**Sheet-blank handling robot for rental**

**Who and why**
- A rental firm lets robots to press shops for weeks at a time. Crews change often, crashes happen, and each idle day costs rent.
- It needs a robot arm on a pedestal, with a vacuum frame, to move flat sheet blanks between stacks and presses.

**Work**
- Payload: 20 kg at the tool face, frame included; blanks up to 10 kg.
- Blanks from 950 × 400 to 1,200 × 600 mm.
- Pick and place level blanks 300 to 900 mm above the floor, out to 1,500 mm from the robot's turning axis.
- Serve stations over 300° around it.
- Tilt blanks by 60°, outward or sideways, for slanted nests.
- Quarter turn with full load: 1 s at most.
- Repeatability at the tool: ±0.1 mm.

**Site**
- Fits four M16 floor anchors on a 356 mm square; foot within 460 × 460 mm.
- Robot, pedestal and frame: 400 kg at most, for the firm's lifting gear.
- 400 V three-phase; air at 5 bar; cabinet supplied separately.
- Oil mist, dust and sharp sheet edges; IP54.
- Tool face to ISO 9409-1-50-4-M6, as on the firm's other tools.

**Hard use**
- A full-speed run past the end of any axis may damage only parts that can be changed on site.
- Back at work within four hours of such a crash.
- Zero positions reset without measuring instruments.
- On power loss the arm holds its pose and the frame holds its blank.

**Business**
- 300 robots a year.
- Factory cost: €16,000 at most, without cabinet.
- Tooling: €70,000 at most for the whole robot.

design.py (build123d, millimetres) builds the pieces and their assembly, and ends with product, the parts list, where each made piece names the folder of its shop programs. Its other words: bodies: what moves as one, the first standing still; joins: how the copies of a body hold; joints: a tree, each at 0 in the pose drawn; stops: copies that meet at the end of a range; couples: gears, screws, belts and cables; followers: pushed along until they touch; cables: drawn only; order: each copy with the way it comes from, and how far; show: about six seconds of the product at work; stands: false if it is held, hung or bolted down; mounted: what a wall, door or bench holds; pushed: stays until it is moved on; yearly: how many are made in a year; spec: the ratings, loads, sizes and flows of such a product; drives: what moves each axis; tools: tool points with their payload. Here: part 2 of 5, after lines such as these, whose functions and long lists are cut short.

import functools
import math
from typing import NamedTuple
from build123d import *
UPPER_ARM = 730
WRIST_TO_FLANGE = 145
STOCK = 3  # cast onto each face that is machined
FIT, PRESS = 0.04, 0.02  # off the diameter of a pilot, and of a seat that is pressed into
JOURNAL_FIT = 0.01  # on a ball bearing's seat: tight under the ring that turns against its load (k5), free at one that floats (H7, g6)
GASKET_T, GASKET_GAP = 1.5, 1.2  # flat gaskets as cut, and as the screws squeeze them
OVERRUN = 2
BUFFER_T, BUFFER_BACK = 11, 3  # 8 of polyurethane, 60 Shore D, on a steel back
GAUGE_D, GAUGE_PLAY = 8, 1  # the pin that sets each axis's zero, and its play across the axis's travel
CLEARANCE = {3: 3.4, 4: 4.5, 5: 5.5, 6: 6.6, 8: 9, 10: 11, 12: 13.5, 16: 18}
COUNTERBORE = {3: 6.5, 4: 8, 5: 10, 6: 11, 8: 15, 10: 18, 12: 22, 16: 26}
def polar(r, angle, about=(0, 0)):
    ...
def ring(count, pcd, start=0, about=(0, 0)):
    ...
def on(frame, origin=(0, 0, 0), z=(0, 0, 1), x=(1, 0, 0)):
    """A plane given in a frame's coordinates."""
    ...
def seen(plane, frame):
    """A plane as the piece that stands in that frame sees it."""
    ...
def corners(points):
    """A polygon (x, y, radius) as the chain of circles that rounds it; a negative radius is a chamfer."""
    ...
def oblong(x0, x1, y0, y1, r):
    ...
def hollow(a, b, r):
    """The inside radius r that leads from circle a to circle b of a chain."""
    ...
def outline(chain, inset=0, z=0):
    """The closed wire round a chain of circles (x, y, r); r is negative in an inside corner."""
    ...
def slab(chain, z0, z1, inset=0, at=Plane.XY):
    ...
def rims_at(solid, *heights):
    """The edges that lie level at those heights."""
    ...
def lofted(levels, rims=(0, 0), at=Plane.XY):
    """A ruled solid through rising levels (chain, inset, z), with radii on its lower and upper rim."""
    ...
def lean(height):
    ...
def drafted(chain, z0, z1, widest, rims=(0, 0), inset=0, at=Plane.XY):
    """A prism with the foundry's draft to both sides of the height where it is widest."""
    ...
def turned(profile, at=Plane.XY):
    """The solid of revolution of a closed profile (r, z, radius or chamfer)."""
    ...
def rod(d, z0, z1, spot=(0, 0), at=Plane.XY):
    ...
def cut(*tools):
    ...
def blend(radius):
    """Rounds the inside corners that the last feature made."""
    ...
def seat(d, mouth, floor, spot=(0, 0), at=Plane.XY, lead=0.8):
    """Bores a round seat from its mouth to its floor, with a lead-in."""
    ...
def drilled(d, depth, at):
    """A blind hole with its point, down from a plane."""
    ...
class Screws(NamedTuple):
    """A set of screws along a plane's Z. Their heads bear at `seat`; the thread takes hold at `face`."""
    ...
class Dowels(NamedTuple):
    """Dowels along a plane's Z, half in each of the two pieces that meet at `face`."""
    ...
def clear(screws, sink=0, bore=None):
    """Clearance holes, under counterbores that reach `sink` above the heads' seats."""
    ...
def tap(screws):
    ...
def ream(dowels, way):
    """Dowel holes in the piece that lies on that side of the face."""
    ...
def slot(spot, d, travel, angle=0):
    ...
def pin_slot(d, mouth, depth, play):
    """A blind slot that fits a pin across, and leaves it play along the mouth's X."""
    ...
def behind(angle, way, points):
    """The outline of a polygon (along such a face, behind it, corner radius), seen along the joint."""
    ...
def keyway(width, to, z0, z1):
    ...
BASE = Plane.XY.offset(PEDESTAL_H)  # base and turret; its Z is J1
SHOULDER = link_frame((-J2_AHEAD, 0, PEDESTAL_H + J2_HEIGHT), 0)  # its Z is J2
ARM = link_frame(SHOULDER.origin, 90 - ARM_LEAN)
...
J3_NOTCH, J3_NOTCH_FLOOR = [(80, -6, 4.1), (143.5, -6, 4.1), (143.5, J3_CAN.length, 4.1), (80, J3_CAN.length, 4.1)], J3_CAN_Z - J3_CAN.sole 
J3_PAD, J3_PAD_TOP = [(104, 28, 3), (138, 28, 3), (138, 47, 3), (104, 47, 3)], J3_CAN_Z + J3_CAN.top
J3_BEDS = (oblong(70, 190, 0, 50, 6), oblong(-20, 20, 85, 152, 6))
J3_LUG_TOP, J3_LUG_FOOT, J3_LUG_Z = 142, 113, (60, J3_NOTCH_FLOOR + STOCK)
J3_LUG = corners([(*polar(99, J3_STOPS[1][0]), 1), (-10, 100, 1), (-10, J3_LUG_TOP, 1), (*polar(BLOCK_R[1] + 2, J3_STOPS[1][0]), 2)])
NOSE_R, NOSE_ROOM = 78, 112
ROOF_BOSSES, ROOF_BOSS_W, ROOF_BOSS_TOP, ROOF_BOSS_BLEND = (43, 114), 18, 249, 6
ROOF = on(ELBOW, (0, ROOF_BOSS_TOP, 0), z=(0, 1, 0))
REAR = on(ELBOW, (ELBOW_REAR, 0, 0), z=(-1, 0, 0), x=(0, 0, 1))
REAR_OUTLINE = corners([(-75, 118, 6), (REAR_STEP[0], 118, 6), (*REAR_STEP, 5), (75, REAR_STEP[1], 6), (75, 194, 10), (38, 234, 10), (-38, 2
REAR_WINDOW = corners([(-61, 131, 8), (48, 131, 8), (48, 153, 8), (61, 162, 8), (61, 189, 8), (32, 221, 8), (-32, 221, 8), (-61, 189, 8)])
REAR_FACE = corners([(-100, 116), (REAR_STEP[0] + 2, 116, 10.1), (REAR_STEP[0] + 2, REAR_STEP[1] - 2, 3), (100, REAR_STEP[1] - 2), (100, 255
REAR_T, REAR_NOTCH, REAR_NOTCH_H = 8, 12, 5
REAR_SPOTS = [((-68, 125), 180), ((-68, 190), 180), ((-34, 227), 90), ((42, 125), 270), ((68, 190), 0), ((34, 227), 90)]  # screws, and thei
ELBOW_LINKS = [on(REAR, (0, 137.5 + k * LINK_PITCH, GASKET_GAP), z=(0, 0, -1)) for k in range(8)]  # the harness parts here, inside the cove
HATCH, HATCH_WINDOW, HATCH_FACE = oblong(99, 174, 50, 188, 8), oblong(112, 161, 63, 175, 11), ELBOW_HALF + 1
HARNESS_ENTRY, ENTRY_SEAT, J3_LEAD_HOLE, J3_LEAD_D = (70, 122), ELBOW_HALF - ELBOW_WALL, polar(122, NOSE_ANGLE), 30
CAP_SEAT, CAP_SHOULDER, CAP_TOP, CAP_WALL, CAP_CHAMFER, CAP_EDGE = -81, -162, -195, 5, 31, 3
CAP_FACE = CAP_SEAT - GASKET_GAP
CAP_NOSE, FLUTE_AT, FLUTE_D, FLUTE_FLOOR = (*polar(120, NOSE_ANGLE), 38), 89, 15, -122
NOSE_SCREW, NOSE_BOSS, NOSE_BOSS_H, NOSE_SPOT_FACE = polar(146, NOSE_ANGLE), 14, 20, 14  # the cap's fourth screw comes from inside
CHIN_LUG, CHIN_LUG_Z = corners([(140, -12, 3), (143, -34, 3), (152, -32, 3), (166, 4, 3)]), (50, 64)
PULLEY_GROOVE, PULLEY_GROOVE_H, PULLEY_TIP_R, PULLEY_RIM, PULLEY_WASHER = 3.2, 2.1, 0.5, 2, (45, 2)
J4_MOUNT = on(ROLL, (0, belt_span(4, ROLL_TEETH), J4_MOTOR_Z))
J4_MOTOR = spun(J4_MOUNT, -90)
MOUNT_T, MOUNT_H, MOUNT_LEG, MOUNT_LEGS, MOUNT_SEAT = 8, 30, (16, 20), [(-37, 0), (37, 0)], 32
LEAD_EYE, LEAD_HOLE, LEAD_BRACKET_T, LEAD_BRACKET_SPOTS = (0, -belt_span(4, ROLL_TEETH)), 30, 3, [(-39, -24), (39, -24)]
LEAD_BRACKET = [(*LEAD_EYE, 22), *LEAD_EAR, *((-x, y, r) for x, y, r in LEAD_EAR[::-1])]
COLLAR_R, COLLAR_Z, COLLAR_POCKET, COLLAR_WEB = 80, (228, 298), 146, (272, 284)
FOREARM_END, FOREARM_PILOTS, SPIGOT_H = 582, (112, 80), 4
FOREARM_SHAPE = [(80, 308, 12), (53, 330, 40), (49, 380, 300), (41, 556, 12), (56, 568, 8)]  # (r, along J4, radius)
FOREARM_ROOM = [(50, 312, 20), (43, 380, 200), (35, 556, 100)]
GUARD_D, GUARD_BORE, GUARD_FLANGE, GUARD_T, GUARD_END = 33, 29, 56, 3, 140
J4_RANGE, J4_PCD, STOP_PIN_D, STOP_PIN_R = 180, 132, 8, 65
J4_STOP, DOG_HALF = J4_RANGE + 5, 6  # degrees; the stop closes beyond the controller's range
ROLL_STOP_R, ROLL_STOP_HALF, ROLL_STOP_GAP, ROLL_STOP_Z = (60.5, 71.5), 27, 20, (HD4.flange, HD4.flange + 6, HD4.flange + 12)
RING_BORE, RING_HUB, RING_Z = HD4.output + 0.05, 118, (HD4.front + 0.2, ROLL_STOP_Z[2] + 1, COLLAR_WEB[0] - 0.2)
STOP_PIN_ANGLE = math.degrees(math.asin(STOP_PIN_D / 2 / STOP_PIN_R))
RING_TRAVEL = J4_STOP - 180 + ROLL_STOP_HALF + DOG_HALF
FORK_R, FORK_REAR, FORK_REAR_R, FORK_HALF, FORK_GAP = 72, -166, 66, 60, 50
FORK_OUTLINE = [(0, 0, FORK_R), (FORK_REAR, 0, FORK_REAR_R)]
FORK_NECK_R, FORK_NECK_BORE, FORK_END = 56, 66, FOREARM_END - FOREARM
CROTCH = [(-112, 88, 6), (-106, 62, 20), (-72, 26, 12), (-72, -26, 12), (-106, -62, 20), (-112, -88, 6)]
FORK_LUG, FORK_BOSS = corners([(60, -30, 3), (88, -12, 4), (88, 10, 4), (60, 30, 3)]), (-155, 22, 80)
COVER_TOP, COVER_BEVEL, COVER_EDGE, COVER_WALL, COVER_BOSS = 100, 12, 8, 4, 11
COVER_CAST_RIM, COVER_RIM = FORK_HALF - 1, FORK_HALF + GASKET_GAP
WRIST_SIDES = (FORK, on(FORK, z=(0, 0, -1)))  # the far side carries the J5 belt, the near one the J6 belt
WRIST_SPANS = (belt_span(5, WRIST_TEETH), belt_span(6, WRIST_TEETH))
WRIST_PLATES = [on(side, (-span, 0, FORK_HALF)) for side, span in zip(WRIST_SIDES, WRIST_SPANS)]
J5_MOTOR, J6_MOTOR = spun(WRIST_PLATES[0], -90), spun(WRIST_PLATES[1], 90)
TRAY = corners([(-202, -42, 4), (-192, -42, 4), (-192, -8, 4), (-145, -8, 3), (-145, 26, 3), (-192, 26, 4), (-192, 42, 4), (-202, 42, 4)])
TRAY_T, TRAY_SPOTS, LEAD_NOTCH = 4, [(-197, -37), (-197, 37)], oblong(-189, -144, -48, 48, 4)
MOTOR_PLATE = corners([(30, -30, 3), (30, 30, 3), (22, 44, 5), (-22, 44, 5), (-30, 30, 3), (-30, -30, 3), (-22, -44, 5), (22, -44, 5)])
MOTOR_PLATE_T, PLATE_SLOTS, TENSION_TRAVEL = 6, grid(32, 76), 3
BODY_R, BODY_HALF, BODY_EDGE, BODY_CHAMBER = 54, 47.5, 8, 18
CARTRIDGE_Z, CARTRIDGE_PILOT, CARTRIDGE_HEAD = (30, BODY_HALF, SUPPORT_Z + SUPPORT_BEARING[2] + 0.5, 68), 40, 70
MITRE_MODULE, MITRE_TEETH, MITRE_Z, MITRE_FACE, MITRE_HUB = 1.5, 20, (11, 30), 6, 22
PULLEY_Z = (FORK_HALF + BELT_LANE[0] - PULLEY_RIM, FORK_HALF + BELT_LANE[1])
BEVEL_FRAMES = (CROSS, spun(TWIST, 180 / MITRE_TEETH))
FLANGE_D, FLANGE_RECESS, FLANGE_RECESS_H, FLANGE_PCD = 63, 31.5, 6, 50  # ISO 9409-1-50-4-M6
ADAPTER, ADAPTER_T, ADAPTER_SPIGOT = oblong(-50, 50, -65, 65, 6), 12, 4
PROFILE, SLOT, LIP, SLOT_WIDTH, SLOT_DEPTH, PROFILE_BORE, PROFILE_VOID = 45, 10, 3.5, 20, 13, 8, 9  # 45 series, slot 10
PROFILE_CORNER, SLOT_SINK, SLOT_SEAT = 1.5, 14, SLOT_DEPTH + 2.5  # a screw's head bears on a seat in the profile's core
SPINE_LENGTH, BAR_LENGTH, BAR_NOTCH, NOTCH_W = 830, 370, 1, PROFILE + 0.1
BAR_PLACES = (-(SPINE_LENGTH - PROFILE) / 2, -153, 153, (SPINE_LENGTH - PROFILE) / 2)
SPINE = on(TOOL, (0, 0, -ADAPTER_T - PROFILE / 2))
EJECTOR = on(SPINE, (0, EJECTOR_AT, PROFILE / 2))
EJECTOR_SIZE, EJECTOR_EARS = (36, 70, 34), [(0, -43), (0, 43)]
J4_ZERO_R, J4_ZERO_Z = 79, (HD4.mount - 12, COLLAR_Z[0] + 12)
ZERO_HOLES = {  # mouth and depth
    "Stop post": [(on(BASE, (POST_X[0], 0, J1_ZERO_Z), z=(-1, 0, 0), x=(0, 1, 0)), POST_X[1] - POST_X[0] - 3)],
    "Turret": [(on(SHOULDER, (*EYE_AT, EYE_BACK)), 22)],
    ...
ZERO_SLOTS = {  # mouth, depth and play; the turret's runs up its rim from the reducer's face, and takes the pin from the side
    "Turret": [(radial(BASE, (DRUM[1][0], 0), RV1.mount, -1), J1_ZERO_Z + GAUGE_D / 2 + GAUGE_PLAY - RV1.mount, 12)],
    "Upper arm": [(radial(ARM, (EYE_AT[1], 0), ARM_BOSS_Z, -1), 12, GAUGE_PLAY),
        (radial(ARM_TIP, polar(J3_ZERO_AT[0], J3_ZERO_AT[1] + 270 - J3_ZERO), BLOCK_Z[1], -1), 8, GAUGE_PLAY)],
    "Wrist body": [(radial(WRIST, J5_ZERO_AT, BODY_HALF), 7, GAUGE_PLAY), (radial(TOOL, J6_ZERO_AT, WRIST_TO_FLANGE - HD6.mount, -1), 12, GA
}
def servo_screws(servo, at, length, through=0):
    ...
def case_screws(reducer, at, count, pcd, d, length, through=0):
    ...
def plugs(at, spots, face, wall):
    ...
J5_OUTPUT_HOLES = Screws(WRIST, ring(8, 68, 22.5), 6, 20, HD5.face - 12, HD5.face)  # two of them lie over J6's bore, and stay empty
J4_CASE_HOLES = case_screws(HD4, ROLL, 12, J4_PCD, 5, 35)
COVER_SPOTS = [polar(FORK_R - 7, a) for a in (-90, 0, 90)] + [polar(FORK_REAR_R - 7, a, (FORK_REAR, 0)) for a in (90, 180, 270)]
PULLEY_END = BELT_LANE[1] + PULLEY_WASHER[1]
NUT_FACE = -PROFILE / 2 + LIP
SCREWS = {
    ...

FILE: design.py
    "Collar screw": [Screws(ROLL, ring(12, 96, 15), 5, 16, COLLAR_WEB[1], HD4.face)],
    "Guard screw": [Screws(ROLL, ring(3, 46), 3, 8, COLLAR_WEB[1] + GUARD_T, COLLAR_WEB[1], through=COLLAR_WEB[1] - HD4.face)],
    "Forearm screw": [Screws(ROLL, ring(6, 132, 30), 8, 25, COLLAR_Z[1] + 12, COLLAR_Z[1])],
    # These lie in the forearm's pockets, where a ball-end bit reaches them at 10 degrees
    "Fork screw": [Screws(ROLL, ring(6, 96, 30), 6, 20, FOREARM_END - 10, FOREARM_END)],
    "Wrist motor screw": [servo_screws(SMALL, motor, 14, through=MOTOR_PLATE_T) for motor in (J5_MOTOR, J6_MOTOR)],
    "Motor plate screw": [Screws(plate, PLATE_SLOTS, 4, 12, MOTOR_PLATE_T, 0, deep=FORK_HALF - FORK_GAP + 2) for plate in WRIST_PLATES],
    "Motor pulley screw": [Screws(motor, [(0, 0)], 4, 8, PULLEY_END, SMALL.shaft_length, "ISO7380") for motor in (J4_MOTOR, J5_MOTOR, J6_MOTOR)],
    "Wrist pulley screw": [Screws(side, [(0, 0)], 4, 8, FORK_HALF + PULLEY_END, PULLEY_Z[1] - 0.5, "ISO7380") for side in (FORK, CROSS)],
    "J5 case screw": [case_screws(HD5, FORK, 12, 100, 4, 18, through=FORK_HALF - FORK_GAP)],
    "J5 output screw": [J5_OUTPUT_HOLES._replace(spots=J5_OUTPUT_HOLES.spots[1:-1])],
    "Cartridge screw": [Screws(axis, ring(4, 52, 45), 4, 25, CARTRIDGE_Z[3] - 2, CARTRIDGE_Z[1]) for axis in (CROSS, TWIST)],
    "Mitre screw": [Screws(axis, [(0, 0)], 4, 6, MITRE_Z[0] - 1, MITRE_Z[0] + 0.5, "ISO7380") for axis in BEVEL_FRAMES],
    "Generator screw": [Screws(TWIST, [(0, 0)], 4, 6, PULLEY_Z[1] + 1, PULLEY_Z[1] - 0.5, "ISO7380")],
    "Wrist grease plug": [plugs(on(WRIST, z=(0, way, 0)), [(0, 0)], BODY_R, 0) for way in (1, -1)],
    "J6 case screw": [case_screws(HD6, TWIST, 8, 83, 4, 25)],
    "Flange screw": [Screws(TWIST, ring(8, FLANGE_PCD, 22.5), 4, 12, WRIST_TO_FLANGE - 5, HD6.face)],
    "Wrist cover screw": [Screws(side, COVER_SPOTS, 4, 40, 92, FORK_HALF, deep=FORK_HALF - FORK_GAP + 2) for side in WRIST_SIDES],
    "Adapter screw": [Screws(TOOL, ring(4, FLANGE_PCD, 45), 6, 14, -5, 0, through=WRIST_TO_FLANGE - HD6.face)],
    "Spine screw": [Screws(SPINE, [(0, -48), (0, 48)], 8, 40, SLOT_SEAT - PROFILE / 2, PROFILE / 2, through=ADAPTER_T)],
    "Bar screw": [Screws(SPINE, [(0, y) for y in BAR_PLACES], 8, 40, BAR_NOTCH - 1.5 * PROFILE + SLOT_SEAT, NUT_FACE)],
    "Ejector screw": [Screws(EJECTOR, EJECTOR_EARS, 5, 16, 6, -LIP)],
}
DOWELS = {
    "Foot dowel": Dowels(BASE, FOOT_DOWELS, 10, 24, 0),
    "Block dowel": Dowels(ARM_TIP, [polar(110, 158), polar(120, 185)], 10, 20, BLOCK_Z[1], 1),
    "Forearm dowel": Dowels(ROLL, [(-66, 0)], 6, 12, COLLAR_Z[1]),
    "Collar pin": Dowels(ROLL, [(STOP_PIN_R, 0)], STOP_PIN_D, 26, COLLAR_WEB[0], 1, sunk=6),
    "Fork dowel": Dowels(ROLL, [(48, 0)], 5, 10, FOREARM_END),
    "Flange dowel": Dowels(TOOL, [(FLANGE_PCD / 2, 0)], 6, 12, 0, play=0),  # tight in the adapter; the flange has ISO 9409-1's 6 H7 hole
    "Spine dowel": Dowels(TOOL, [(0, -32), (0, 32)], 8, 28, -ADAPTER_T - 4, 1),  # it crosses the slot, into the profile's core
}


def screws(name, frame, k=0):
    return SCREWS[name][k].within(frame)


def dowels(name, frame):
    return DOWELS[name].within(frame)


def zero_holes(piece, frame):
    return [(seen(mouth, frame), depth) for mouth, depth in ZERO_HOLES.get(piece, [])]


def zero_slots(piece, frame):
    return [(GAUGE_D, seen(mouth, frame), depth, play) for mouth, depth, play in ZERO_SLOTS.get(piece, [])]


def gauge(piece, frame):
    """A piece's holes and slots for the gauge pin."""
    for mouth, depth in zero_holes(piece, frame):
        cut(drilled(GAUGE_D + PRESS, depth, mouth))
    for sizes in zero_slots(piece, frame):
        pin_slot(*sizes)


def gauge_groove():
    return slab([(-J4_ZERO_R, 0, GAUGE_D / 2), (-J4_ZERO_R - 10, 0, GAUGE_D / 2)], *J4_ZERO_Z)


# ---------------------------------------------------------------- castings: the outside as cast, and the room inside
def sector(radii, angles, r=3):
    """A lug between two radii, with flanks that point at the joint's axis."""
    (inner, outer), (a, b) = radii, angles
    return corners([(*polar(inner, a), r), (*polar(outer, a), r), (*polar(outer, b), r), (*polar(inner, b), r)])


def boss(d, z0, z1, spot=(0, 0), at=Plane.XY):
    """A drafted round boss that is d across at its end z1."""
    return drafted([(*spot, d / 2 + lean(z1 - z0))], min(z0, z1), max(z0, z1), z0, at=at)


@functools.cache
def base_outside():
    edge, inner = FOOT / 2, FOOT / 2 - FOOT_PAD
    pad = corners([(inner, inner, 8), (edge, inner, 8), (edge, edge, FOOT_R), (inner, edge, 8)])
    rib = corners([(100, 22, 6), (182, 22, 2), FLARE[2], (125, RIB_TOP, 4), (100, RIB_TOP, 6)])
    rib_levels = [(rib, 1.5, -6), (rib, -RIB_H, -2), (rib, -RIB_H, 2), (rib, 1.5, 6)]
    with BuildPart() as base:
        add(drafted(oblong(-edge, edge, -edge, edge, FOOT_R), FOOT_RELIEF, FOOT_H, FOOT_RELIEF, (0, 4)))
        with PolarLocations(0, 4):
            add(drafted(pad, -STOCK, FOOT_RELIEF, FOOT_RELIEF))
        add(turned(FLARE))
        blend(6)
        add(drafted(oblong(0, BOX_END + 1.8 + lean(BOX_H - FOOT_RELIEF), -BOX_HALF, BOX_HALF, 9), FOOT_RELIEF, BOX_H, FOOT_RELIEF, (0, 4)))
        blend(6)
        add(drafted(POST_PAD, BOX_H - 1, POST_Z + STOCK, BOX_H - 1))
        blend(3)
        with PolarLocations(0, RIBS, 180 - RIB_PITCH * (RIBS - 1) / 2, RIB_PITCH * RIBS):
            add(lofted(rib_levels, at=Plane.XZ))
    return base.part


@functools.cache
def base_room():
    with BuildPart() as room:
        add(turned([(0, -10), (SKIRT_R, -10), (SKIRT_R, 28, 10), (FLARE[2][0] - BASE_WALL, 74, 130), (FLARE[3][0] - BASE_WALL + 2, BASE_CEILING, 10),
            (BASE_BORE / 2, BASE_CEILING, 3), (BASE_BORE / 2, BASE_H + 10), (0, BASE_H + 10)]))
        add(drafted(oblong(0, BOX_END - BOX_END_WALL, BASE_WALL - BOX_HALF, BOX_HALF - BASE_WALL, 12), FOOT_RELIEF + BASE_WALL, BOX_CEILING, FOOT_RELIEF, (6, 6)))
        roof = slab(oblong(0, BOX_END - BOX_END_WALL - 1, -BOX_HALF, BOX_HALF, 0), BOX_CEILING, BOX_H)
        add(slab(PANEL_WINDOW, -2 * BOX_END_WALL, 12, at=seen(PANEL, BASE)) - roof)
    return room.part


@functools.cache
def turret_outside():
    side, near = seen(SHOULDER, BASE), seen(UPRIGHT, BASE)
    x, y = J1_MOTOR_SPOT
    pad = oblong(x - PAD_HALF, x + PAD_HALF, PAD_Z[0] - 3, PAD_Z[1] + STOCK + 4, 6)
    front, low = PAD_HALF - y, RV1.mount - STOCK
    with BuildPart() as turret:
        add(turned(DRUM))
        cut(slab(corners([(-130, 200), (130, 200), (130, low), (0, low - lean(130)), (-130, low)]), -130, 130, at=Plane.YZ))
        add(drafted(WEB, DISC_FRONT, DISC_BACK, 0, (3.5, 4), at=side))
        blend(5)
        add(turned([(0, DISC_BOSS_Z - STOCK), (DISC_BOSS_R - 0.6, DISC_BOSS_Z - STOCK, 6),
            (DISC_BOSS_R, DISC_FRONT, 5), (DISC_BOSS_R + 6, DISC_FRONT), (DISC_BOSS_R + 6, 1), (0, 1)], side))
        add(boss(RV2.outside + 2, DISC_BACK - 2, RV2.mount + STOCK, at=side))
        add([boss(20, DISC_BACK - 8, RV2.mount + STOCK, spot, side) for spot in SCREWS["Bracket screw"][0].spots])
        add(drafted(EYE, DISC_FRONT, EYE_BACK, 0, at=side))
        for stop in J2_STOPS:
            notch = drafted(behind(*stop, J2_NOTCH), J2_NOTCH_FLOOR + STOCK, J2_LUG_TOP + 1, J2_LUG_TOP + 1, (3, 0), STOCK, side)
            add(drafted(behind(*stop, J2_LUG), 0, J2_LUG_TOP, 0, at=side) - notch)
        slope = Plane((*CHEEK_RIB[0][:2], DISC_FRONT - 3), z_dir=(*polar(math.sin(math.radians(CHEEK_RIB_SLOPE)), 38 + 180), math.cos(math.radians(CHEEK_RIB_SLOPE))))
        rib = drafted(CHEEK_RIB, -CHEEK_RIB_H, 5, 0).split(slope)
        add(rib.fillet(CHEEK_RIB_EDGE, rib.faces().filter_by(slope).edges()).transform_shape(side.reverse_transform))
        add(lofted([(pad, 0, 0), (pad, lean(front - 8), front - 8),
            (oblong(x - PAD_HALF + 8, x + PAD_HALF - 8, PAD_Z[0] - 3, PAD_Z[1] + STOCK + 4, 6), lean(front), front)], at=near))
        add(drafted(oblong(x - PAD_HALF + 0.5, x + PAD_HALF - 0.5, PAD_Z[0] - 14, PAD_Z[0] + 10, 0), 0, front, 0, at=near) & rod(2 * DRUM[6][0] - 8, 0, PAD_Z[1]))
        add(lofted([([(x, y, BULGE_R), (x, -20, BULGE_R + 2)], 0, z) for z in (BULGE_Z, PAD_Z[0] + 5)], (22, 0)))
        add(drafted(J1_LUG, -J1_LUG_CAST_HALF, J1_LUG_CAST_HALF, 0, at=near))
        add([boss(GREASE_BOSS_D, 100, front, spot, near) for spot in GREASE_SPOTS])
        add(boss(16, 120, VENT_BOSS_FACE + 2, VENT_SPOT, near))
        blend(3)
        add(turned(CLAMP_BOSS))
        cut(drafted([(0, 0, RV2.pilot / 2 - STOCK)], DISC_FLOOR, RV2.mount + 5, RV2.mount + 5, (6, 0), at=side))
        cut(drafted([(0, 0, SHAFT_HOLE / 2)], DISC_BOSS_Z - 5, DISC_FLOOR, DISC_BOSS_Z - 5, at=side))
    return turret.part


@functools.cache
def turret_room():
    r = BULGE_R - BULGE_WALL
    with BuildPart() as room:
        add(turned(CHAMBER))
        add(turned([(0, BULGE_Z + 8), (r, BULGE_Z + 8, 12), (r, PAD_Z[1] + 20), (0, PAD_Z[1] + 20)], Plane((*J1_MOTOR_SPOT, 0))))
    return room.part

@functools.cache
def arm_outside():
    levels = [(ARM_OUTLINE, ARM_CHAMFER, ARM_FACE), (ARM_OUTLINE, 0, ARM_PARTING), (ARM_OUTLINE, lean(ARM_BACK - ARM_PARTING), ARM_BACK)]
    with BuildPart() as arm:
        add(lofted(levels, (0, ARM_BACK_R)))
        for x, reducer, r, _ in HUB_SEATS:
            add(boss(2 * r, ARM_PARTING - 1, reducer.face - 3 - STOCK, (x, 0)))
            add(boss(HUB_COVER, ARM_BACK - 35, HUB_RIM + STOCK, (x, 0)))
            blend(3)
        add(drafted(sector(ARM_BOSS_R, (-J2_BOSS_ANGLE, J2_BOSS_ANGLE), 5), ARM_BOSS_Z - 2, ARM_FACE + 1, ARM_FACE + 1))
        blend(4)
        add(drafted(BLOCK_PAD, BLOCK_Z[1] - STOCK, ARM_FACE + 5, ARM_FACE + 5))
        blend(3)
        cut(*(drafted([(x, 0, HUB_RECESS[0] / 2)], reducer.face - 7, reducer.face + HUB_RECESS[1], reducer.face - 7, (0, 2)) for x, reducer, _, _ in HUB_SEATS))
    return arm.part


@functools.cache
def arm_room():
    floor = ARM_FACE + ARM_WALL
    with BuildPart() as room:
        add(drafted(ARM_OUTLINE, floor, ARM_BACK - ARM_WALL, floor, (9, ARM_BACK_R - ARM_WALL), inset=ARM_WALL))
        cut(drafted(oblong(-HUB_R, HUB_FLOOR_END, -HUB_R, HUB_R, 10), floor - 1, HUB_SEATS[0][3], floor - 1, (0, 5)))
        cut(drafted(BLOCK_PAD, floor - 1, BLOCK_Z[1] + BLOCK_PAD_T, floor - 1, inset=2))
        for x, _, _, hub_floor in HUB_SEATS:
            cut(rod(HUB_COVER + 6, ARM_BACK - 14, ARM_BACK, (x, 0)))
            add(turned([(0, hub_floor), (HUB_WINDOW / 2 - 1, hub_floor, 3), (HUB_WINDOW / 2, HUB_RIM + 10), (0, HUB_RIM + 10)], Plane((x, 0, 0))))
    return room.part


def barrel_outline(nose=False, fillet=14):
    """The barrel round the J3 motor, with a lobe over each corner of its flange; on the cap also the nose over its plugs."""
    barrel, chain = (0, 0, BARREL_R), []
    lobes = [(*polar(LOBE_AT, a), LOBE_R) for a in LOBES]
    for lobe in lobes:
        chain += [hollow(barrel, lobe, fillet), lobe, hollow(lobe, barrel, fillet), barrel]
    if nose:
        root = [(*polar(110, NOSE_ANGLE + a), -fillet) for a in (-33, 33)]
        chain = chain[1:-2] + [root[0], CAP_NOSE, root[1]]
    return chain


def motor_well():
    well, chain = (0, 0, J3_WELL / 2), []
    for lobe in ((*polar(LOBE_AT, a), LOBE_R - J3_WELL_WALL) for a in LOBES):
        chain += [hollow(well, lobe, 10), lobe, hollow(lobe, well, 10), well]
    return chain


def elbow_outline(top):
    rear = ELBOW_REAR - STOCK - lean(ELBOW_HALF)
    return corners([(rear, 30), (66, -63), (ELBOW_FRONT + 1, ELBOW_CHIN), (ELBOW_FRONT + 1, top), (rear, top)])


@functools.cache
def elbow_outside():
    roll, roof = seen(ROLL, ELBOW), seen(ROOF, ELBOW)
    levels = [(elbow_outline(top), lean(z), z) for top, z in ((ELBOW_EAVE, -ELBOW_HALF), (ELBOW_TOP, -ELBOW_RIDGE),
        (ELBOW_TOP, 0), (ELBOW_TOP, ELBOW_RIDGE), (ELBOW_EAVE, ELBOW_HALF))]
    relief = corners([(-60, 110, 5), (-60, -110, 5), (200, -110, 5), (200, 7, 5), (*polar(BLOCK_R[1] + 5, J3_STOPS[0][0]), 5), (*polar(BARREL_R, J3_STOPS[0][0]), 3),
        *((*polar(BARREL_R / math.cos(math.radians(15)), a), 90) for a in (15, 45, 75, 105))])
    with BuildPart() as elbow:
        add(lofted(levels))
        fillet([e for e in elbow.edges() if abs(e.center().Z) > 1 and e.center().X > 0 and e.center().Y > -60], 6)
        add([drafted(behind(*stop, J3_PAD), ELBOW_HALF - 2, J3_PAD_TOP, ELBOW_HALF - 2) for stop in J3_STOPS])
        cut(lofted([(relief, 0, BARREL_BACK), (relief, -lean(20), BARREL_BACK + 20)]))
        add(drafted(barrel_outline(), CAP_SEAT - STOCK, BARREL_BACK, 0))
        blend(5)
        add(drafted(barrel_outline(nose=True), CAP_SEAT - STOCK, -ELBOW_HALF + 2, -ELBOW_HALF + 2, inset=lean(ELBOW_HALF) + 0.5))
        blend(4)
        add(turned([(0, ELBOW_FRONT - 12), (NOSE_R - 0.5, ELBOW_FRONT - 12), (NOSE_R - 0.5, HD4.mount + STOCK), (0, HD4.mount + STOCK + 2)], roll))
        blend(5)
        for x in ROOF_BOSSES:
            r, waist = ROOF_BOSS_W / 2, ROOF_BOSS_W / 2 + lean(ELBOW_RIDGE)
            add(slab([(x, -ELBOW_RIDGE, r), (x + waist, 0, 0), (x, ELBOW_RIDGE, r), (x - waist, 0, 0)], -28, 2 * STOCK, at=roof))
            blend(ROOF_BOSS_BLEND)
        crown = corners([(-60, STOCK - lean(60)), (0, STOCK), (60, STOCK - lean(60)), (60, 3 * STOCK), (-60, 3 * STOCK)])
        cut(slab(crown, 0, ELBOW_FRONT, at=on(roof, z=(1, 0, 0), x=(0, 1, 0))))
        add(drafted(CHIN_LUG, *CHIN_LUG_Z, CHIN_LUG_Z[0]))
        add(drafted(J3_LUG, 0, J3_LUG_Z[1], 0, inset=-lean(BLOCK_Z[0])) - slab(oblong(-60, 0, J3_LUG_FOOT, ELBOW_EAVE, 0), -1, J3_LUG_Z[0]))
        add(drafted(HATCH, ELBOW_HALF - 2, HATCH_FACE + STOCK, ELBOW_HALF - 2, inset=-0.5))
        cut(drafted(motor_well(), CAP_SEAT - 10, J3_MOTOR_Z - STOCK, CAP_SEAT - 10, (0, 4)))
        cut(drafted([(0, 0, RV3.pilot / 2 - STOCK)], J3_WALL_Z, RV3.mount + 5, RV3.mount + 5, (4, 0)))
        cut(drafted([(0, 0, RV3.outside / 2 - STOCK)], RV3.mount + STOCK, ELBOW_HALF, ELBOW_HALF, (3, 0)))
        cut(drafted([(0, 0, SHAFT_HOLE / 2)], J3_MOTOR_Z - 10, J3_WALL_Z, J3_MOTOR_Z - 10))
    return elbow.part


@functools.cache
def elbow_room():
    half, rear, front = ELBOW_HALF - ELBOW_WALL, ELBOW_REAR + 14, ELBOW_FRONT - ELBOW_WALL - 1
    def section(top):
        return [*corners([(rear, top, 8), (rear, 100, 8), (front, 20, 8), (front, top, 8)])[::3][::-1],
            (rear + 8, 112, 8), (0, 0, -BARREL_R - 2), (114, 26, 8), (front - 8, 26, 8)]
    eave, top = ELBOW_EAVE - 5, ELBOW_TOP - ELBOW_WALL - 1
    levels = [(section(y), lean(z) / 2, z) for y, z in ((eave, -half), (top, 3 - ELBOW_RIDGE), (top, 0), (top, ELBOW_RIDGE - 3), (eave, half))]
    with BuildPart() as room:
        add(lofted(levels, (4, 4)))
        cut(*(drafted(bed, J3_NOTCH_FLOOR - ELBOW_WALL, ELBOW_HALF, ELBOW_HALF, (4, 0)) for bed in J3_BEDS))
        add(slab(REAR_WINDOW, -20, 12, at=seen(REAR, ELBOW)))
        add(turned([(0, front - 5), (NOSE_ROOM / 2, front - 5), (NOSE_ROOM / 2, HD4.mount - 16, 8), (HD4.pilot / 2 - STOCK, HD4.mount - 16, 3),
            (HD4.pilot / 2 - STOCK, HD4.mount + 12), (0, HD4.mount + 12)], seen(ROLL, ELBOW)))
        cut(*(rod(22, MOUNT_H - 2, MOUNT_H + 12, spot, seen(J4_MOUNT, ELBOW)) for spot in MOUNT_LEGS))
    return room.part


CAP_RIM = lean(ELBOW_HALF) + 0.5
CAP_FLANK = CAP_RIM + lean(CAP_SHOULDER - CAP_SEAT)


def cap_outside():
    chain = barrel_outline(nose=True)
    with BuildPart() as cap:
        add(lofted([(chain, CAP_CHAMFER + 1, CAP_TOP), (chain, CAP_FLANK, CAP_SHOULDER), (chain, CAP_RIM, CAP_SEAT + STOCK)]))
        fillet(rims_at(cap.part, CAP_TOP, CAP_SHOULDER), CAP_EDGE)
        cut(*(drafted(flute(spot), CAP_TOP - 1, FLUTE_FLOOR, CAP_TOP - 1, (0, 2), inset=-2) for spot in SCREWS["Cap screw"][0].spots))
    return cap.part


def cap_room():
    chain = barrel_outline(nose=True)
    with BuildPart() as room:
        add(lofted([(chain, CAP_CHAMFER + 3, CAP_TOP + CAP_WALL), (chain, CAP_FLANK + CAP_WALL, CAP_SHOULDER + 2), (chain, CAP_RIM + CAP_WALL, CAP_SEAT + STOCK)]))
        cut(*(drafted(flute(spot), CAP_TOP, CAP_SEAT + 5, CAP_TOP, inset=-CAP_WALL - 2.5) for spot in SCREWS["Cap screw"][0].spots))
        cut(drafted(nose_boss(), CAP_FACE - NOSE_BOSS_H, CAP_SEAT + 5, CAP_FACE - NOSE_BOSS_H))
    return room.part


def nose_boss():
    return [(*NOSE_SCREW, NOSE_BOSS / 2), (*polar(10, NOSE_ANGLE, NOSE_SCREW), NOSE_BOSS / 2 + 4)]


def flute(spot):
    """The recess in the cap's flank that a screw sits in."""
    return [(*spot, FLUTE_D / 2), (spot[0] * 1.25, spot[1] * 1.25, FLUTE_D / 2 + 5)]


@functools.cache
def forearm_outside():
    z0, z1 = COLLAR_Z[1] - SPIGOT_H - STOCK, FOREARM_END + SPIGOT_H + STOCK
    with BuildPart() as forearm:
        add(turned([(0, z0 - 5), (COLLAR_R, z0 - 5), *FOREARM_SHAPE, (FOREARM_SHAPE[-1][0], z1 + 5), (0, z1 + 5)]))
        add(slab(corners([(-90, z0), (0, z0 - lean(90)), (90, z0), (90, z1), (0, z1 + lean(90)), (-90, z1)]), -90, 90, at=Plane.XZ), mode=Mode.INTERSECT)
    return forearm.part


@functools.cache
def forearm_room():
    z0, z1 = COLLAR_Z[1] - 40, FOREARM_END + 40
    with BuildPart() as room:
        add(turned([(0, z0), (FOREARM_ROOM[0][0], z0), *FOREARM_ROOM, (FOREARM_ROOM[-1][0], z1), (0, z1)]))
    return room.part


@functools.cache
def fork_outside():
    x, r, drop = FORK_BOSS
    with BuildPart() as fork:
        add(drafted(FORK_OUTLINE, -FORK_HALF - STOCK, FORK_HALF + STOCK, 0, inset=-lean(FORK_HALF)))
        add(turned([(0, FORK_END - STOCK - 2), (FORK_NECK_R, FORK_END - STOCK), (FORK_NECK_R, FORK_REAR), (0, FORK_REAR)], Plane.YZ))
        add(turned([(0, 50), (r + 8, 50), (r, drop, 6), (0, drop + 1)], Plane((x, 0, 0), z_dir=(0, -1, 0))))
        blend(5)
        add(drafted(FORK_LUG, FORK_GAP - 4, FORK_HALF + STOCK, FORK_GAP - 4))
        blend(5)
    return fork.part


def fork_gap():
    return slab(corners([(130, -88, 6), (130, 88, 6), *CROTCH]), -FORK_GAP, FORK_GAP)


@functools.cache
def fork_room():
    half = SMALL.flange / 2 + 2
    front, rear = half - WRIST_SPANS[0], -half - WRIST_SPANS[1]
    bay = corners([(front, -25, 5), (front, 25, 5), (-112, 58, 12), (-190, 56, 30), (-222, 28, 20), (-222, -28, 20), (-190, -56, 30), (-112, -58, 12)])
    with BuildPart() as room:
        add(drafted(bay, -FORK_GAP, FORK_GAP, 0, (4, 4), inset=-0.5))
        add(slab(corners([(front, -25, 5), (front, 25, 5), (front - 7, half, 5), (rear, half, 5), (rear, -half, 5), (front - 7, -half, 5)]),
            -FORK_HALF - 12, FORK_HALF + 12))
        for span, way in zip(WRIST_SPANS, (1, -1)):
            add(slab(oblong(-span - 11, -span + 11, -43, 0, 4), *sorted((0, way * (FORK_HALF + 12)))))
        add(slab(LEAD_NOTCH, 0, FORK_HALF + 12))
        add(rod(FORK_NECK_BORE, FORK_END - 12, FORK_REAR, at=Plane.YZ))
    return room.part


def wrist_cover_shell(wall):
    """The cover's shape, a wall's thickness inside its skin: a drafted rim, and a bevel that is blended at both edges."""
    top, eave = COVER_TOP - wall, COVER_TOP - COVER_BEVEL - 0.4 * wall
    flank = wall + lean(eave - COVER_CAST_RIM)
    shell = lofted([(FORK_OUTLINE, wall, COVER_CAST_RIM), (FORK_OUTLINE, flank, eave), (FORK_OUTLINE, flank + top - eave, top)])
    return shell.fillet(COVER_EDGE - wall, rims_at(shell, eave, top))


def wrist_cover_room():
    with BuildPart() as room:
        add(wrist_cover_shell(COVER_WALL))
        cut(*(boss(COVER_BOSS, COVER_TOP, COVER_CAST_RIM - 2, spot) for spot in COVER_SPOTS))
    return room.part


# ---------------------------------------------------------------- made pieces: pedestal and base
def square(side, r=0):
    return oblong(-side / 2, side / 2, -side / 2, side / 2, r)


def skim(chain, z, way=1, at=Plane.XY):
    """Takes the casting's stock off a face, within an outline."""
    cut(slab(chain, *sorted((z, z + way * 3 * STOCK)), at=at))


def earth_point(screw, d):
    """A tapped hole in a spot face that stays bare."""
    cut(*(rod(d, 0, 2 * EARTH_SEAT, at=p) for p in screw.planes(screw.face)))
    tap(screw)


def make_floor_plate():
    with BuildPart() as plate:
        extrude(Face(outline(square(PLATE))), PLATE_T)
        with Locations(*((x, y, PLATE_T) for x, y in ANCHORS)):
            CounterSinkHole(ANCHOR_D / 2, ANCHOR_D / 2 + ANCHOR_SINK, counter_sink_angle=90)
    return plate.part


def make_column():
    with BuildPart() as column:
        with BuildSketch():
            RectangleRounded(COLUMN, COLUMN, COLUMN_R)
            RectangleRounded(COLUMN - 2 * COLUMN_WALL, COLUMN - 2 * COLUMN_WALL, COLUMN_R - COLUMN_WALL, mode=Mode.SUBTRACT)
        extrude(amount=COLUMN_H)
    return column.part


def make_top_plate():
    with BuildPart() as plate:
        extrude(Face(outline(square(PLATE))), -TOP_PLATE_T)
        extrude(Face(outline(square(UNFACED))), PLATE_T - TOP_PLATE_T)
        with Locations(*VENTS):
            Hole(VENT_D / 2)
        tap(screws("Foot bolt", BASE))
        ream(dowels("Foot dowel", BASE), -1)
    return plate.part


JACKING = Screws(BASE, JACKING_HOLES, 8, FOOT_H, FOOT_H + 1, FOOT_H, through=FOOT_H - FOOT_RELIEF)
RIVETS = [on(UPRIGHT, (*spot, BOX_HALF)) for spot in RIVET_HOLES]
DRAIN_MOUTH, DRAIN_DEPTHS = on(DRAIN, (DRAIN_R, 0, RV1.face)), (RV1.face - DRAIN_Z + DRAIN_D / 2, DRAIN_FACE - DRAIN_R)


def make_base():
    panel, drain, pins = seen(PANEL, BASE), screws("Drain plug", BASE), dowels("Foot dowel", BASE)
    with BuildPart() as base:
        add(base_outside())
        cut(base_room())
        skim(square(FOOT + 10), 0, -1)
        skim([(0, 0, 140)], BASE_H)
        skim(oblong(POST_X[0] - 10, POST_X[1] + 10, -34, 34, 0), POST_Z)
        skim(square(300), 0, at=panel)
        seat(RV1.output, BASE_H, RV1.face)
        clear(screws("J1 carrier screw", BASE), 6)
        clear(screws("Foot bolt", BASE), 25)
        ream(pins._replace(spots=FOOT_DOWELS[:1]), 1)
        pin_slot(pins.d, seen(FOOT_SLOT, BASE), pins.depth, FOOT_SLOT_PLAY)
        tap(screws("Panel screw", BASE))
        cut(slab(POST_ROOT_OUTLINE, POST_ROOT, POST_Z, -POST_PLAY))
        tap(screws("Post screw", BASE))
        cut(drilled(DRAIN_D, DRAIN_DEPTHS[0], seen(DRAIN_MOUTH, BASE)), drilled(drain.tap_drill, DRAIN_DEPTHS[1], drain.planes(drain.face)[0]))
        tap(drain)
        cut(*(drilled(*RIVET_HOLE, seen(mouth, BASE)) for mouth in RIVETS))
        tap(JACKING.within(BASE))
        earth_point(screws("Earth screw", BASE, 1), COUNTERBORE[12])
    return base.part


def flat_piece(chain, z0, thickness, holes=(), windows=()):
    """A piece of sheet: its outline, round holes (x, y, d) and windows."""
    with BuildPart() as sheet:
        with BuildSketch(Plane.XY.offset(z0)):
            add(Face(outline(chain)))
            for x, y, d in holes:
                with Locations((x, y)):
                    Circle(d / 2, mode=Mode.SUBTRACT)
            for window in windows:
                add(Face(outline(window)), mode=Mode.SUBTRACT)
        extrude(amount=thickness)
    return sheet.part


def holes_for(name, k=0):
    return [(*spot, CLEARANCE[SCREWS[name][k].d]) for spot in SCREWS[name][k].spots]


def around(spot, size, r):
    return oblong(spot[0] - size[0] / 2, spot[0] + size[0] / 2, spot[1] - size[1] / 2, spot[1] + size[1] / 2, r)


SPACER_STUDS = Screws(BOARD, BOARD_HOLES, 3, PANEL_T, -9, -10, through=PANEL_T)
CLAMP_STUDS = Screws(CLAMP, CLAMP_HOLES, 5, PANEL_T, 1 - CLAMP_SPACER, -CLAMP_SPACER, through=PANEL_T)
FLATS = {  # outline, lower face, thickness, holes, windows
    "panel": (PANEL_OUTLINE, GASKET_GAP, PANEL_T, [*holes_for("Panel screw"), *holes_for("Connector screw"), *holes_for("Connector screw", 1),
        (*AIR_INLET, AIR_INLET_D + 0.2)], [around(spot, CONNECTOR_CUTOUT, 3) for spot in CONNECTORS]),
    "panel gasket": (PANEL_OUTLINE, 0, GASKET_T, holes_for("Panel screw"), [PANEL_WINDOW]),
    "clamp plate": (CLAMP_PLATE, 0, CLAMP_PLATE_T, [*holes_for("Clamp screw"), (0, 0, HARNESS_HOLE)]),
    "pinion washer": ([(0, 0, PINION_WASHER[0] / 2)], 0, PINION_WASHER[1], holes_for("Pinion screw")),
    "harness bracket": (BRACKET, RV2.mount, BRACKET_T, [*holes_for("Bracket screw"), (*BRACKET_EYE, HARNESS_HOLE)]),
    "hub cover": ([(0, 0, HUB_COVER / 2)], HUB_COVER_Z, COVER_T, [*holes_for("Hub cover screw"), (0, 0, HUB_HOLE)]),
    "hub gasket": ([(0, 0, HUB_COVER / 2)], HUB_RIM, GASKET_T, [*holes_for("Hub cover screw"), (0, 0, HUB_WINDOW)]),
    "cap gasket": ([(x, y, r - CAP_RIM) for x, y, r in barrel_outline(nose=True)], CAP_SEAT - GASKET_T, GASKET_T,
        [*holes_for("Cap screw"), *holes_for("Cap nose screw"), (*J3_LEAD_HOLE, J3_LEAD_D)], [motor_well()]),
    "rear cover": (REAR_OUTLINE, GASKET_GAP, REAR_T, holes_for("Rear cover screw")),
    "rear gasket": (REAR_OUTLINE, 0, GASKET_T, holes_for("Rear cover screw"), [REAR_WINDOW]),
    "hatch cover": (HATCH, HATCH_FACE + GASKET_GAP, COVER_T, holes_for("Hatch screw")),
    "hatch gasket": (HATCH, HATCH_FACE, GASKET_T, holes_for("Hatch screw"), [HATCH_WINDOW]),
    "lead bracket": (LEAD_BRACKET, -LEAD_BRACKET_T, LEAD_BRACKET_T, [*holes_for("Lead bracket screw"), (*LEAD_EYE, LEAD_HOLE)]),
    "plug tray": (TRAY, FORK_HALF, TRAY_T, holes_for("Tray screw")),
    "pulley washer": ([(0, 0, PULLEY_WASHER[0] / 2)], 0, PULLEY_WASHER[1], holes_for("Motor pulley screw")),
    "motor plate": (MOTOR_PLATE, 0, MOTOR_PLATE_T, [(0, 0, SMALL.pilot + 0.3)], [slot(spot, CLEARANCE[4], TENSION_TRAVEL) for spot in PLATE_SLOTS]),
    "wrist gasket": (FORK_OUTLINE, FORK_HALF, GASKET_T, holes_for("Wrist cover screw"), [[(0, 0, FORK_R - 12), (FORK_REAR, 0, FORK_REAR_R - 12)]]),
}


def make_panel():
    with BuildPart() as panel:
        add(flat_piece(*FLATS["panel"]))
        tap(screws("Earth screw", PANEL))
        tap(SPACER_STUDS.within(PANEL))
        tap(CLAMP_STUDS.within(PANEL))
    return panel.part


def make_panel_gasket():
    return flat_piece(*FLATS["panel gasket"])


def make_clamp_plate():
    return flat_piece(*FLATS["clamp plate"])


def make_battery_board():
    return flat_piece(around((0, 0), BOARD_SIZE, BOARD_CORNER), 0, BOARD_T, [*((*spot, 3.2) for spot in BOARD_HOLES), *((*spot, 2.6) for spot in HOLDER_PEGS)])


def post_outline(end):
    """The post's inner end is a wedge in plan, so that each buffer meets it flat"""
    angle = math.radians(180 - J1_RANGE - OVERRUN)
    apex = (J1_LUG_HALF + BUFFER_T) / math.sin(angle)
    flank = [(end, POST_HALF, POST_EDGE), (apex + POST_HALF / math.tan(angle), POST_HALF, 20), (POST_X[0], (POST_X[0] - apex) * math.tan(angle), POST_EDGE)]
    return corners([*flank, *((x, -y, r) for x, y, r in flank[::-1])])


POST_OUTLINE, POST_ROOT_OUTLINE = post_outline(POST_X[1]), post_outline(POST_ROOT_END)


def make_stop_post():
    """Its screw only keeps it in the socket."""
    with BuildPart() as post:
        add(slab(POST_ROOT_OUTLINE, POST_ROOT, POST_HEEL))
        chamfer(post.faces().sort_by(Axis.Z)[0].edges(), POST_LEAD)
        add(slab(POST_OUTLINE, POST_HEEL, POST_TOP))
        cut(*(slab(around((x, 0), (2 * POST_CAP, 60), 0), POST_SHOULDER, POST_TOP) for x in POST_X))
        clear(screws("Post screw", BASE), POST_TOP - POST_Z)
        gauge("Stop post", BASE)
    return post.part


# ---------------------------------------------------------------- made pieces: turret
CABLE_TUBE = [
    (TUBE_BORE / 2, TUBE_FOOT, 3), (TUBE_SKIRT / 2, TUBE_FOOT, -0.5), (TUBE_SKIRT / 2, RV1.face - TUBE_FLANGE_T, 0.4),
    (TUBE_FLANGE / 2, RV1.face - TUBE_FLANGE_T, -0.5), (TUBE_FLANGE / 2, RV1.face, -0.5),
    (TUBE_D / 2, RV1.face, 0.4), (TUBE_D / 2, TUBE_TOP, -1), (TUBE_BORE / 2, TUBE_TOP, -1),
]
GEAR_TIP = GEAR_MODULE * (GEAR_TEETH + 2) / 2
GEAR_HUB_END = GEAR_BEARING_Z + GEAR_BEARING[2] - 1
CENTRE_GEAR = [
    (GEAR_PILOT / 2, GEAR_Z[0], -0.5), (GEAR_TIP, GEAR_Z[0], -0.5), (GEAR_TIP, GEAR_Z[1], -0.5), (33, GEAR_Z[1], 0.8), (33, GEAR_BEARING_Z, -0.5),
    ((GEAR_BEARING[0] + JOURNAL_FIT) / 2, GEAR_BEARING_Z, 0.4), ((GEAR_BEARING[0] + JOURNAL_FIT) / 2, GEAR_HUB_END, -0.8),
    (GEAR_BORE / 2, GEAR_HUB_END, -0.5), (GEAR_BORE / 2, GEAR_Z[0] + 5), (GEAR_PILOT / 2, GEAR_Z[0] + 5, 0.4),
]
PINION_TIP = GEAR_MODULE * (PINION_TEETH + 2) / 2
PINION = [
    (LARGE.shaft / 2, PINION_Z[0], -0.5), (PINION_HUB / 2, PINION_Z[0], -0.8), (PINION_HUB / 2, PINION_Z[1] - PINION_FACE, 0.8),
    (PINION_TIP, PINION_Z[1] - PINION_FACE, -0.5), (PINION_TIP, PINION_Z[1], -0.5), (LARGE.shaft / 2, PINION_Z[1], -0.5),
]


def tooth_gaps(teeth, z0, z1):
    """What the hob takes from a 20 degree spur gear that has a tooth on +X."""
    m, r = GEAR_MODULE, GEAR_MODULE * teeth / 2
    base, root = r * math.cos(math.radians(20)), r - 1.25 * m

    def flank(radius, side):
        roll = math.acos(base / radius)
        half = (math.pi * m / 2 + BACKLASH) / (2 * r) + math.tan(roll) - roll - math.tan(math.radians(20)) + math.radians(20)
        return polar(radius, side * math.degrees(half))

    low = max(base + 0.05, r - 0.85 * m)
    radii = [low + (r + m + 0.3 - low) * k / 4 for k in range(5)]
    floor = flank(low, 1)[1]
    with BuildSketch() as gap:
        with BuildLine():
            for side in (1, -1):
                Spline(*(flank(radius, side) for radius in radii))
                ThreePointArc(flank(low, side), (root + 0.3 * (low - root), side * floor * 0.74), (root, side * floor * 0.15))
            Line((root, floor * 0.15), (root, -floor * 0.15))
            Line(flank(radii[-1], 1), flank(radii[-1], -1))
        make_face()
    one = Solid.extrude(Pos(0, 0, z0) * gap.face(), (0, 0, z1 - z0))
    return [one.rotate(Axis.Z, 360 * (k + 0.5) / teeth) for k in range(teeth)]


def make_cable_tube():
    with BuildPart() as tube:
        add(turned(CABLE_TUBE))
        clear(screws("Tube screw", BASE))
    return tube.part


def make_centre_gear():
    with BuildPart() as gear:
        add(turned(CENTRE_GEAR))
        cut(*tooth_gaps(GEAR_TEETH, GEAR_Z[0] - 1, GEAR_Z[1] + 1))
        clear(screws("Gear screw", GEAR_FRAME))
    return gear.part


def key_depth(servo):
    return servo.shaft / 2 + servo.key / 2 - 0.2


def make_pinion():
    with BuildPart() as pinion:
        add(turned(PINION))
        cut(*tooth_gaps(PINION_TEETH, PINION_Z[1] - PINION_FACE - 1, PINION_Z[1] + 1))
        cut(keyway(LARGE.key, key_depth(LARGE), *PINION_Z))
    return pinion.part


def make_pinion_washer():
    return flat_piece(*FLATS["pinion washer"])

J1_BORE_TOP, SEAL_Z = RV1.back + 4, GEAR_BEARING_Z + GEAR_BEARING[2] + GEAR_BEARING_FLOAT
PAD_SKIM = oblong(J1_MOTOR_SPOT[0] - PAD_HALF - 3, J1_MOTOR_SPOT[0] + PAD_HALF + 3, J1_MOTOR_SPOT[1] - PAD_HALF - 3, J1_MOTOR_SPOT[1] + PAD_HALF + 1, 0)
BUFFER_SEAT = around((J1_BUFFER_AT[0] - 13, J1_BUFFER_AT[1] - 8.5), (J1_BUFFER[0] + 34, J1_BUFFER[1] + 23), 10.1)
GREASE_DEPTHS = (70, 20, 26)


def make_turret():
    side, near = seen(SHOULDER, BASE), seen(UPRIGHT, BASE)
    with BuildPart() as turret:
        add(turret_outside())
        cut(turret_room())
        skim([(0, 0, DRUM[1][0] + 3)], RV1.mount, -1)
        seat(RV1.pilot, RV1.mount, J1_BORE_TOP)
        seat(GEAR_BEARING_SEAT, CHAMBER[4][1], SEAL_Z)
        cut(rod(TUBE_SEAL[1], SEAL_Z - 2, SEAL_Z + TUBE_SEAL[2]))
        cut(rod(TURRET_CLAMP_D, SEAL_Z, PAD_Z[1] + 3 * STOCK))
        tap(screws("J1 case screw", BASE))
        skim(PAD_SKIM, PAD_Z[1])
        seat(LARGE.pilot, PAD_Z[1], PAD_Z[1] - PILOT_H - 0.1, J1_MOTOR_SPOT)
        tap(screws("J1 motor screw", BASE))
        skim([(0, 0, RV2.outside / 2 + 6)], RV2.mount, at=side)
        for spot in SCREWS["Bracket screw"][0].spots:
            skim([(*spot, 14)], RV2.mount, at=side)
        seat(RV2.pilot, RV2.mount, RV2.back - 1, at=side)
        cut(rod(DATUM_BORE, DISC_BOSS_Z, RV2.back, at=side))
        tap(screws("J2 case screw", BASE))
        tap(screws("Bracket screw", BASE))
        skim([(0, 0, DISC_BOSS_R + 1)], DISC_BOSS_Z, -1, side)
        seat(LARGE.pilot, DISC_BOSS_Z, DISC_BOSS_Z + PILOT_H + 0.1, at=side)
        tap(screws("J2 motor screw", BASE))
        for way in (1, -1):
            skim(BUFFER_SEAT, way * J1_LUG_HALF, way, near)
        for k in range(len(J1_BUFFERS)):
            tap(screws("Buffer screw", BASE, k))
        for k, stop in enumerate(J2_STOPS):
            cut(lofted([(behind(*stop, J2_NOTCH), 0, z) for z in (J2_NOTCH_FLOOR, J2_LUG_TOP + 1)], (J2_NOTCH_ROOT, 0), side))
            tap(screws("J2 can screw", BASE, k))
        for ports, depth in zip((*SCREWS["J1 grease plug"], *SCREWS["J2 grease plug"]), GREASE_DEPTHS):
            for mouth in ports.within(BASE).planes(ports.face):
                cut(rod(25, 0, 4, at=mouth), drilled(ports.tap_drill, depth, mouth))
            tap(ports.within(BASE))
        gauge("Turret", BASE)
        cut(*(rod(CLEARANCE[6], -1, J2_LUG_TOP, spot, side) for spot in LUG_HOLES))
        cut(*(rod(CLEARANCE[6], DRUM[3][1] - 3, DRUM[5][1], spot) for spot in RIM_HOLES))
    return turret.part


J2_CAN_PROFILE = [
    (0, 0), (J2_CAN.d / 2, 0, -0.3), (J2_CAN.d / 2, J2_CAN.neck, CAN_FILLET), (J2_CAN.flange / 2, J2_CAN.neck, -0.5),
    (J2_CAN.flange / 2, J2_CAN.length, -0.5), (J2_CAN.bore / 2, J2_CAN.length, -0.5), (J2_CAN.bore / 2, J2_CAN.foot, 0.4), (0, J2_CAN.foot),
]


def can_blank(can, profile):
    """A turned can with its two flats."""
    return turned(profile) & slab(oblong(-can.flange, can.flange, -can.top, can.sole, 0), 0, can.length)


def make_j2_crush_can():
    """Its foot is screwed down through its open head, which then takes the buffer."""
    with BuildPart() as can:
        add(can_blank(J2_CAN, J2_CAN_PROFILE))
        clear(screws("J2 can screw", J2_CANS[0]))
        tap(screws("Buffer screw", J2_CANS[0], len(J1_BUFFERS)))
    return can.part


def make_harness_bracket():
    return flat_piece(*FLATS["harness bracket"])


# ---------------------------------------------------------------- made pieces: upper arm
def make_upper_arm():
    with BuildPart() as arm:
        add(arm_outside())
        cut(arm_room())
        for k, (x, reducer, r, _) in enumerate(HUB_SEATS):
            skim([(x, 0, r + 3)], reducer.face - 3, -1)
            seat(reducer.output, reducer.face - 3, reducer.face, (x, 0))
            skim([(x, 0, HUB_COVER / 2 + 3)], HUB_RIM)
            clear(screws(f"J{k + 2} carrier screw", ARM), 4)
            tap(screws("Hub cover screw", ARM, k))
            tap(screws("Hub grease plug", ARM, k))
        cut(slab(BLOCK_PAD, BLOCK_Z[1] - 5, BLOCK_Z[1], inset=-2) - rod(2 * HUB_SEATS[1][2] + 4, 0, 100, (UPPER_ARM, 0)))
        cut(rod(50, ARM_BOSS_Z - 4, ARM_BOSS_Z, ARM_BOSS_AT))
        skim(square(300), -GATE_FLAT, at=Plane.ZY.shift_origin((0, 0, ARM_PARTING)))
        tap(screws("Block screw", ARM))
        ream(dowels("Block dowel", ARM), 1)
        clear(screws("Cleat screw", ARM))
        gauge("Upper arm", ARM)
        earth_point(screws("Earth screw", ARM, 2), COUNTERBORE[10])
    return arm.part


def make_hub_cover():
    return flat_piece(*FLATS["hub cover"])


def make_hub_gasket():
    return flat_piece(*FLATS["hub gasket"])


def arc_block(radii, angles, corner=3, back=0):
    """Its ends lie `back` behind the radii at those angles."""
    (inner, outer), (a, b) = radii, angles
    ends = [(*polar(r, angle + way * math.degrees(math.asin((corner + back) / r))), corner)
        for r, angle, way in ((inner + corner, a, 1), (outer - corner, a, 1), (outer - corner, b, -1), (inner + corner, b, -1))]
    return [ends[0], ends[1], (0, 0, outer), ends[2], ends[3], (0, 0, -inner)]


BLOCK, ROLL_STOP = arc_block(BLOCK_R, BLOCK_ANGLES, 1, BUFFER_T), arc_block(ROLL_STOP_R, (-ROLL_STOP_HALF, ROLL_STOP_HALF))


def make_stop_block():
    with BuildPart() as block:
        add(slab(BLOCK, *BLOCK_Z))
        clear(screws("Block screw", ARM_TIP), 9)
        ream(dowels("Block dowel", ARM_TIP), -1)
        for k in (4, 5):
            tap(screws("Buffer screw", ARM_TIP, k))
    return block.part


# ---------------------------------------------------------------- made pieces: elbow
ROOF_HOLES = Screws(ROOF, [(x, y) for x in ROOF_BOSSES for y in (-ELBOW_RIDGE, ELBOW_RIDGE)], 6, 8, 1, 0)  # for the user's valves
J3_MOTOR_FACE = 140


def make_elbow_housing():
    roll, rear, roof, mount = (seen(p, ELBOW) for p in (ROLL, REAR, ROOF, J4_MOUNT))
    with BuildPart() as elbow:
        add(elbow_outside())
        cut(elbow_room())
        seat(RV3.outside + 1, BARREL_BACK, RV3.mount, lead=0.3)
        seat(RV3.pilot, RV3.mount, RV3.back - 1)
        cut(rod(DATUM_BORE, J3_MOTOR_Z, RV3.back))
        tap(screws("J3 case screw", ELBOW))
        cut(slab(HATCH, HATCH_FACE, HATCH_FACE + 2 * STOCK, inset=-3), slab(HATCH_WINDOW, ENTRY_SEAT - 3, HATCH_FACE))
        tap(screws("Hatch screw", ELBOW))
        for k, stop in enumerate(J3_STOPS):
            cut(slab(behind(*stop, J3_NOTCH), J3_NOTCH_FLOOR, J3_PAD_TOP + 1))
            tap(screws("J3 can screw", ELBOW, k))
        clear(screws("Cap nose screw", ELBOW), 4, NOSE_SPOT_FACE)
        cut(rod(HARNESS_HOLE, ENTRY_SEAT - 2, ELBOW_HALF + 1, HARNESS_ENTRY))
        skim(square(400), CAP_SEAT, -1)
        cut(rod(J3_MOTOR_FACE, J3_MOTOR_Z - 5, J3_MOTOR_Z))
        seat(MEDIUM.pilot, J3_MOTOR_Z, J3_MOTOR_Z + PILOT_H + 0.1)
        tap(screws("J3 motor screw", ELBOW))
        tap(screws("J3 grease plug", ELBOW))
        tap(screws("Cap screw", ELBOW))
        cut(rod(J3_LEAD_D, CAP_SEAT, -50, J3_LEAD_HOLE))
        skim(REAR_FACE, 0, at=rear)
        tap(screws("Rear cover screw", ELBOW))
        cut(*(rod(MOUNT_SEAT, MOUNT_H - 4, MOUNT_H, spot, mount) for spot in MOUNT_LEGS))
        tap(screws("Mount screw", ELBOW))
        skim([(0, 0, NOSE_R + 2)], HD4.mount, at=roll)
        seat(HD4.pilot, HD4.mount, HD4.mount - 17, at=roll)
        tap(J4_CASE_HOLES.within(ELBOW))
        skim(square(400), 0, at=roof)
        tap(ROOF_HOLES.within(ELBOW))
        gauge("Elbow housing", ELBOW)
        cut(roll.location * gauge_groove())
    return elbow.part


J3_CAN_PROFILE = [
    (J3_CAN.bore / 2, 0), (J3_CAN.flange / 2, 0, -0.5), (J3_CAN.flange / 2, J3_CAN.foot), (J3_CAN.d / 2, J3_CAN.foot, CAN_FILLET),
    (J3_CAN.d / 2, J3_CAN.neck, CAN_FILLET), (J3_CAN.flange / 2, J3_CAN.neck), (J3_CAN.flange / 2, J3_CAN.length, -0.5),
    (0, J3_CAN.length), (0, J3_CAN.neck), (J3_CAN.bore / 2, J3_CAN.neck),
]


def make_j3_crush_can():
    """Its closed head meets the buffer; the screws of its foot go in through two holes in the head."""
    held = screws("J3 can screw", J3_CANS[0])
    with BuildPart() as can:
        add(can_blank(J3_CAN, J3_CAN_PROFILE))
        clear(held)
        cut(*(rod(COUNTERBORE[held.d], J3_CAN.neck, J3_CAN.length, spot) for spot in held.spots))
    return can.part


def make_motor_cap():
    with BuildPart() as cap:
        add(cap_outside())
        cut(cap_room())
        skim(square(400), CAP_FACE)
        clear(screws("Cap screw", ELBOW), 4, 12)
        tap(screws("Cap nose screw", ELBOW))
    return cap.part


def make_cap_gasket():
    return flat_piece(*FLATS["cap gasket"])


def make_rear_cover():
    face = GASKET_GAP + REAR_T
    with BuildPart() as cover:
        add(flat_piece(*FLATS["rear cover"]))
        cut(*(slab([(*spot, REAR_NOTCH / 2), (*polar(REAR_NOTCH, way, spot), REAR_NOTCH / 2)], face - REAR_NOTCH_H, face) for spot, way in REAR_SPOTS))
        for k in range(len(ELBOW_LINKS)):
            tap(screws("Link screw", REAR, k))
    return cover.part


def make_hatch_cover():
    return flat_piece(*FLATS["hatch cover"])


def make_hatch_gasket():
    return flat_piece(*FLATS["hatch gasket"])


def make_rear_gasket():
    return flat_piece(*FLATS["rear gasket"])


ROLL_STOP_POCKET = sector((ROLL_STOP_R[0] - 8, ROLL_STOP_R[1] + 13), (-ROLL_STOP_GAP, ROLL_STOP_GAP), 0)
RING_NOTCH = arc_block((RING_HUB / 2 + 0.5, ROLL_STOP_R[1] + 6), (-RING_TRAVEL - STOP_PIN_ANGLE, RING_TRAVEL + STOP_PIN_ANGLE), 4.5)
RING_RELIEF = arc_block((RING_HUB / 2, ROLL_STOP_R[1] + 6), (DOG_HALF - 180, 180 - DOG_HALF), 4.5)
STOP_RING = [(RING_BORE / 2, RING_Z[0], -0.5), (ROLL_STOP_R[1], RING_Z[0], -0.5), (ROLL_STOP_R[1], RING_Z[2], -0.5), (RING_BORE / 2, RING_Z[2], -0.5)]


def make_roll_stop():
    """Two of the reducer's screws hold it, with their heads between its two lugs."""
    low, foot, top = ROLL_STOP_Z
    with BuildPart() as stop:
        add(slab(ROLL_STOP, low, top))
        cut(slab(ROLL_STOP_POCKET, foot, top))
        clear(screws("Roll stop screw", ROLL))
    return stop.part
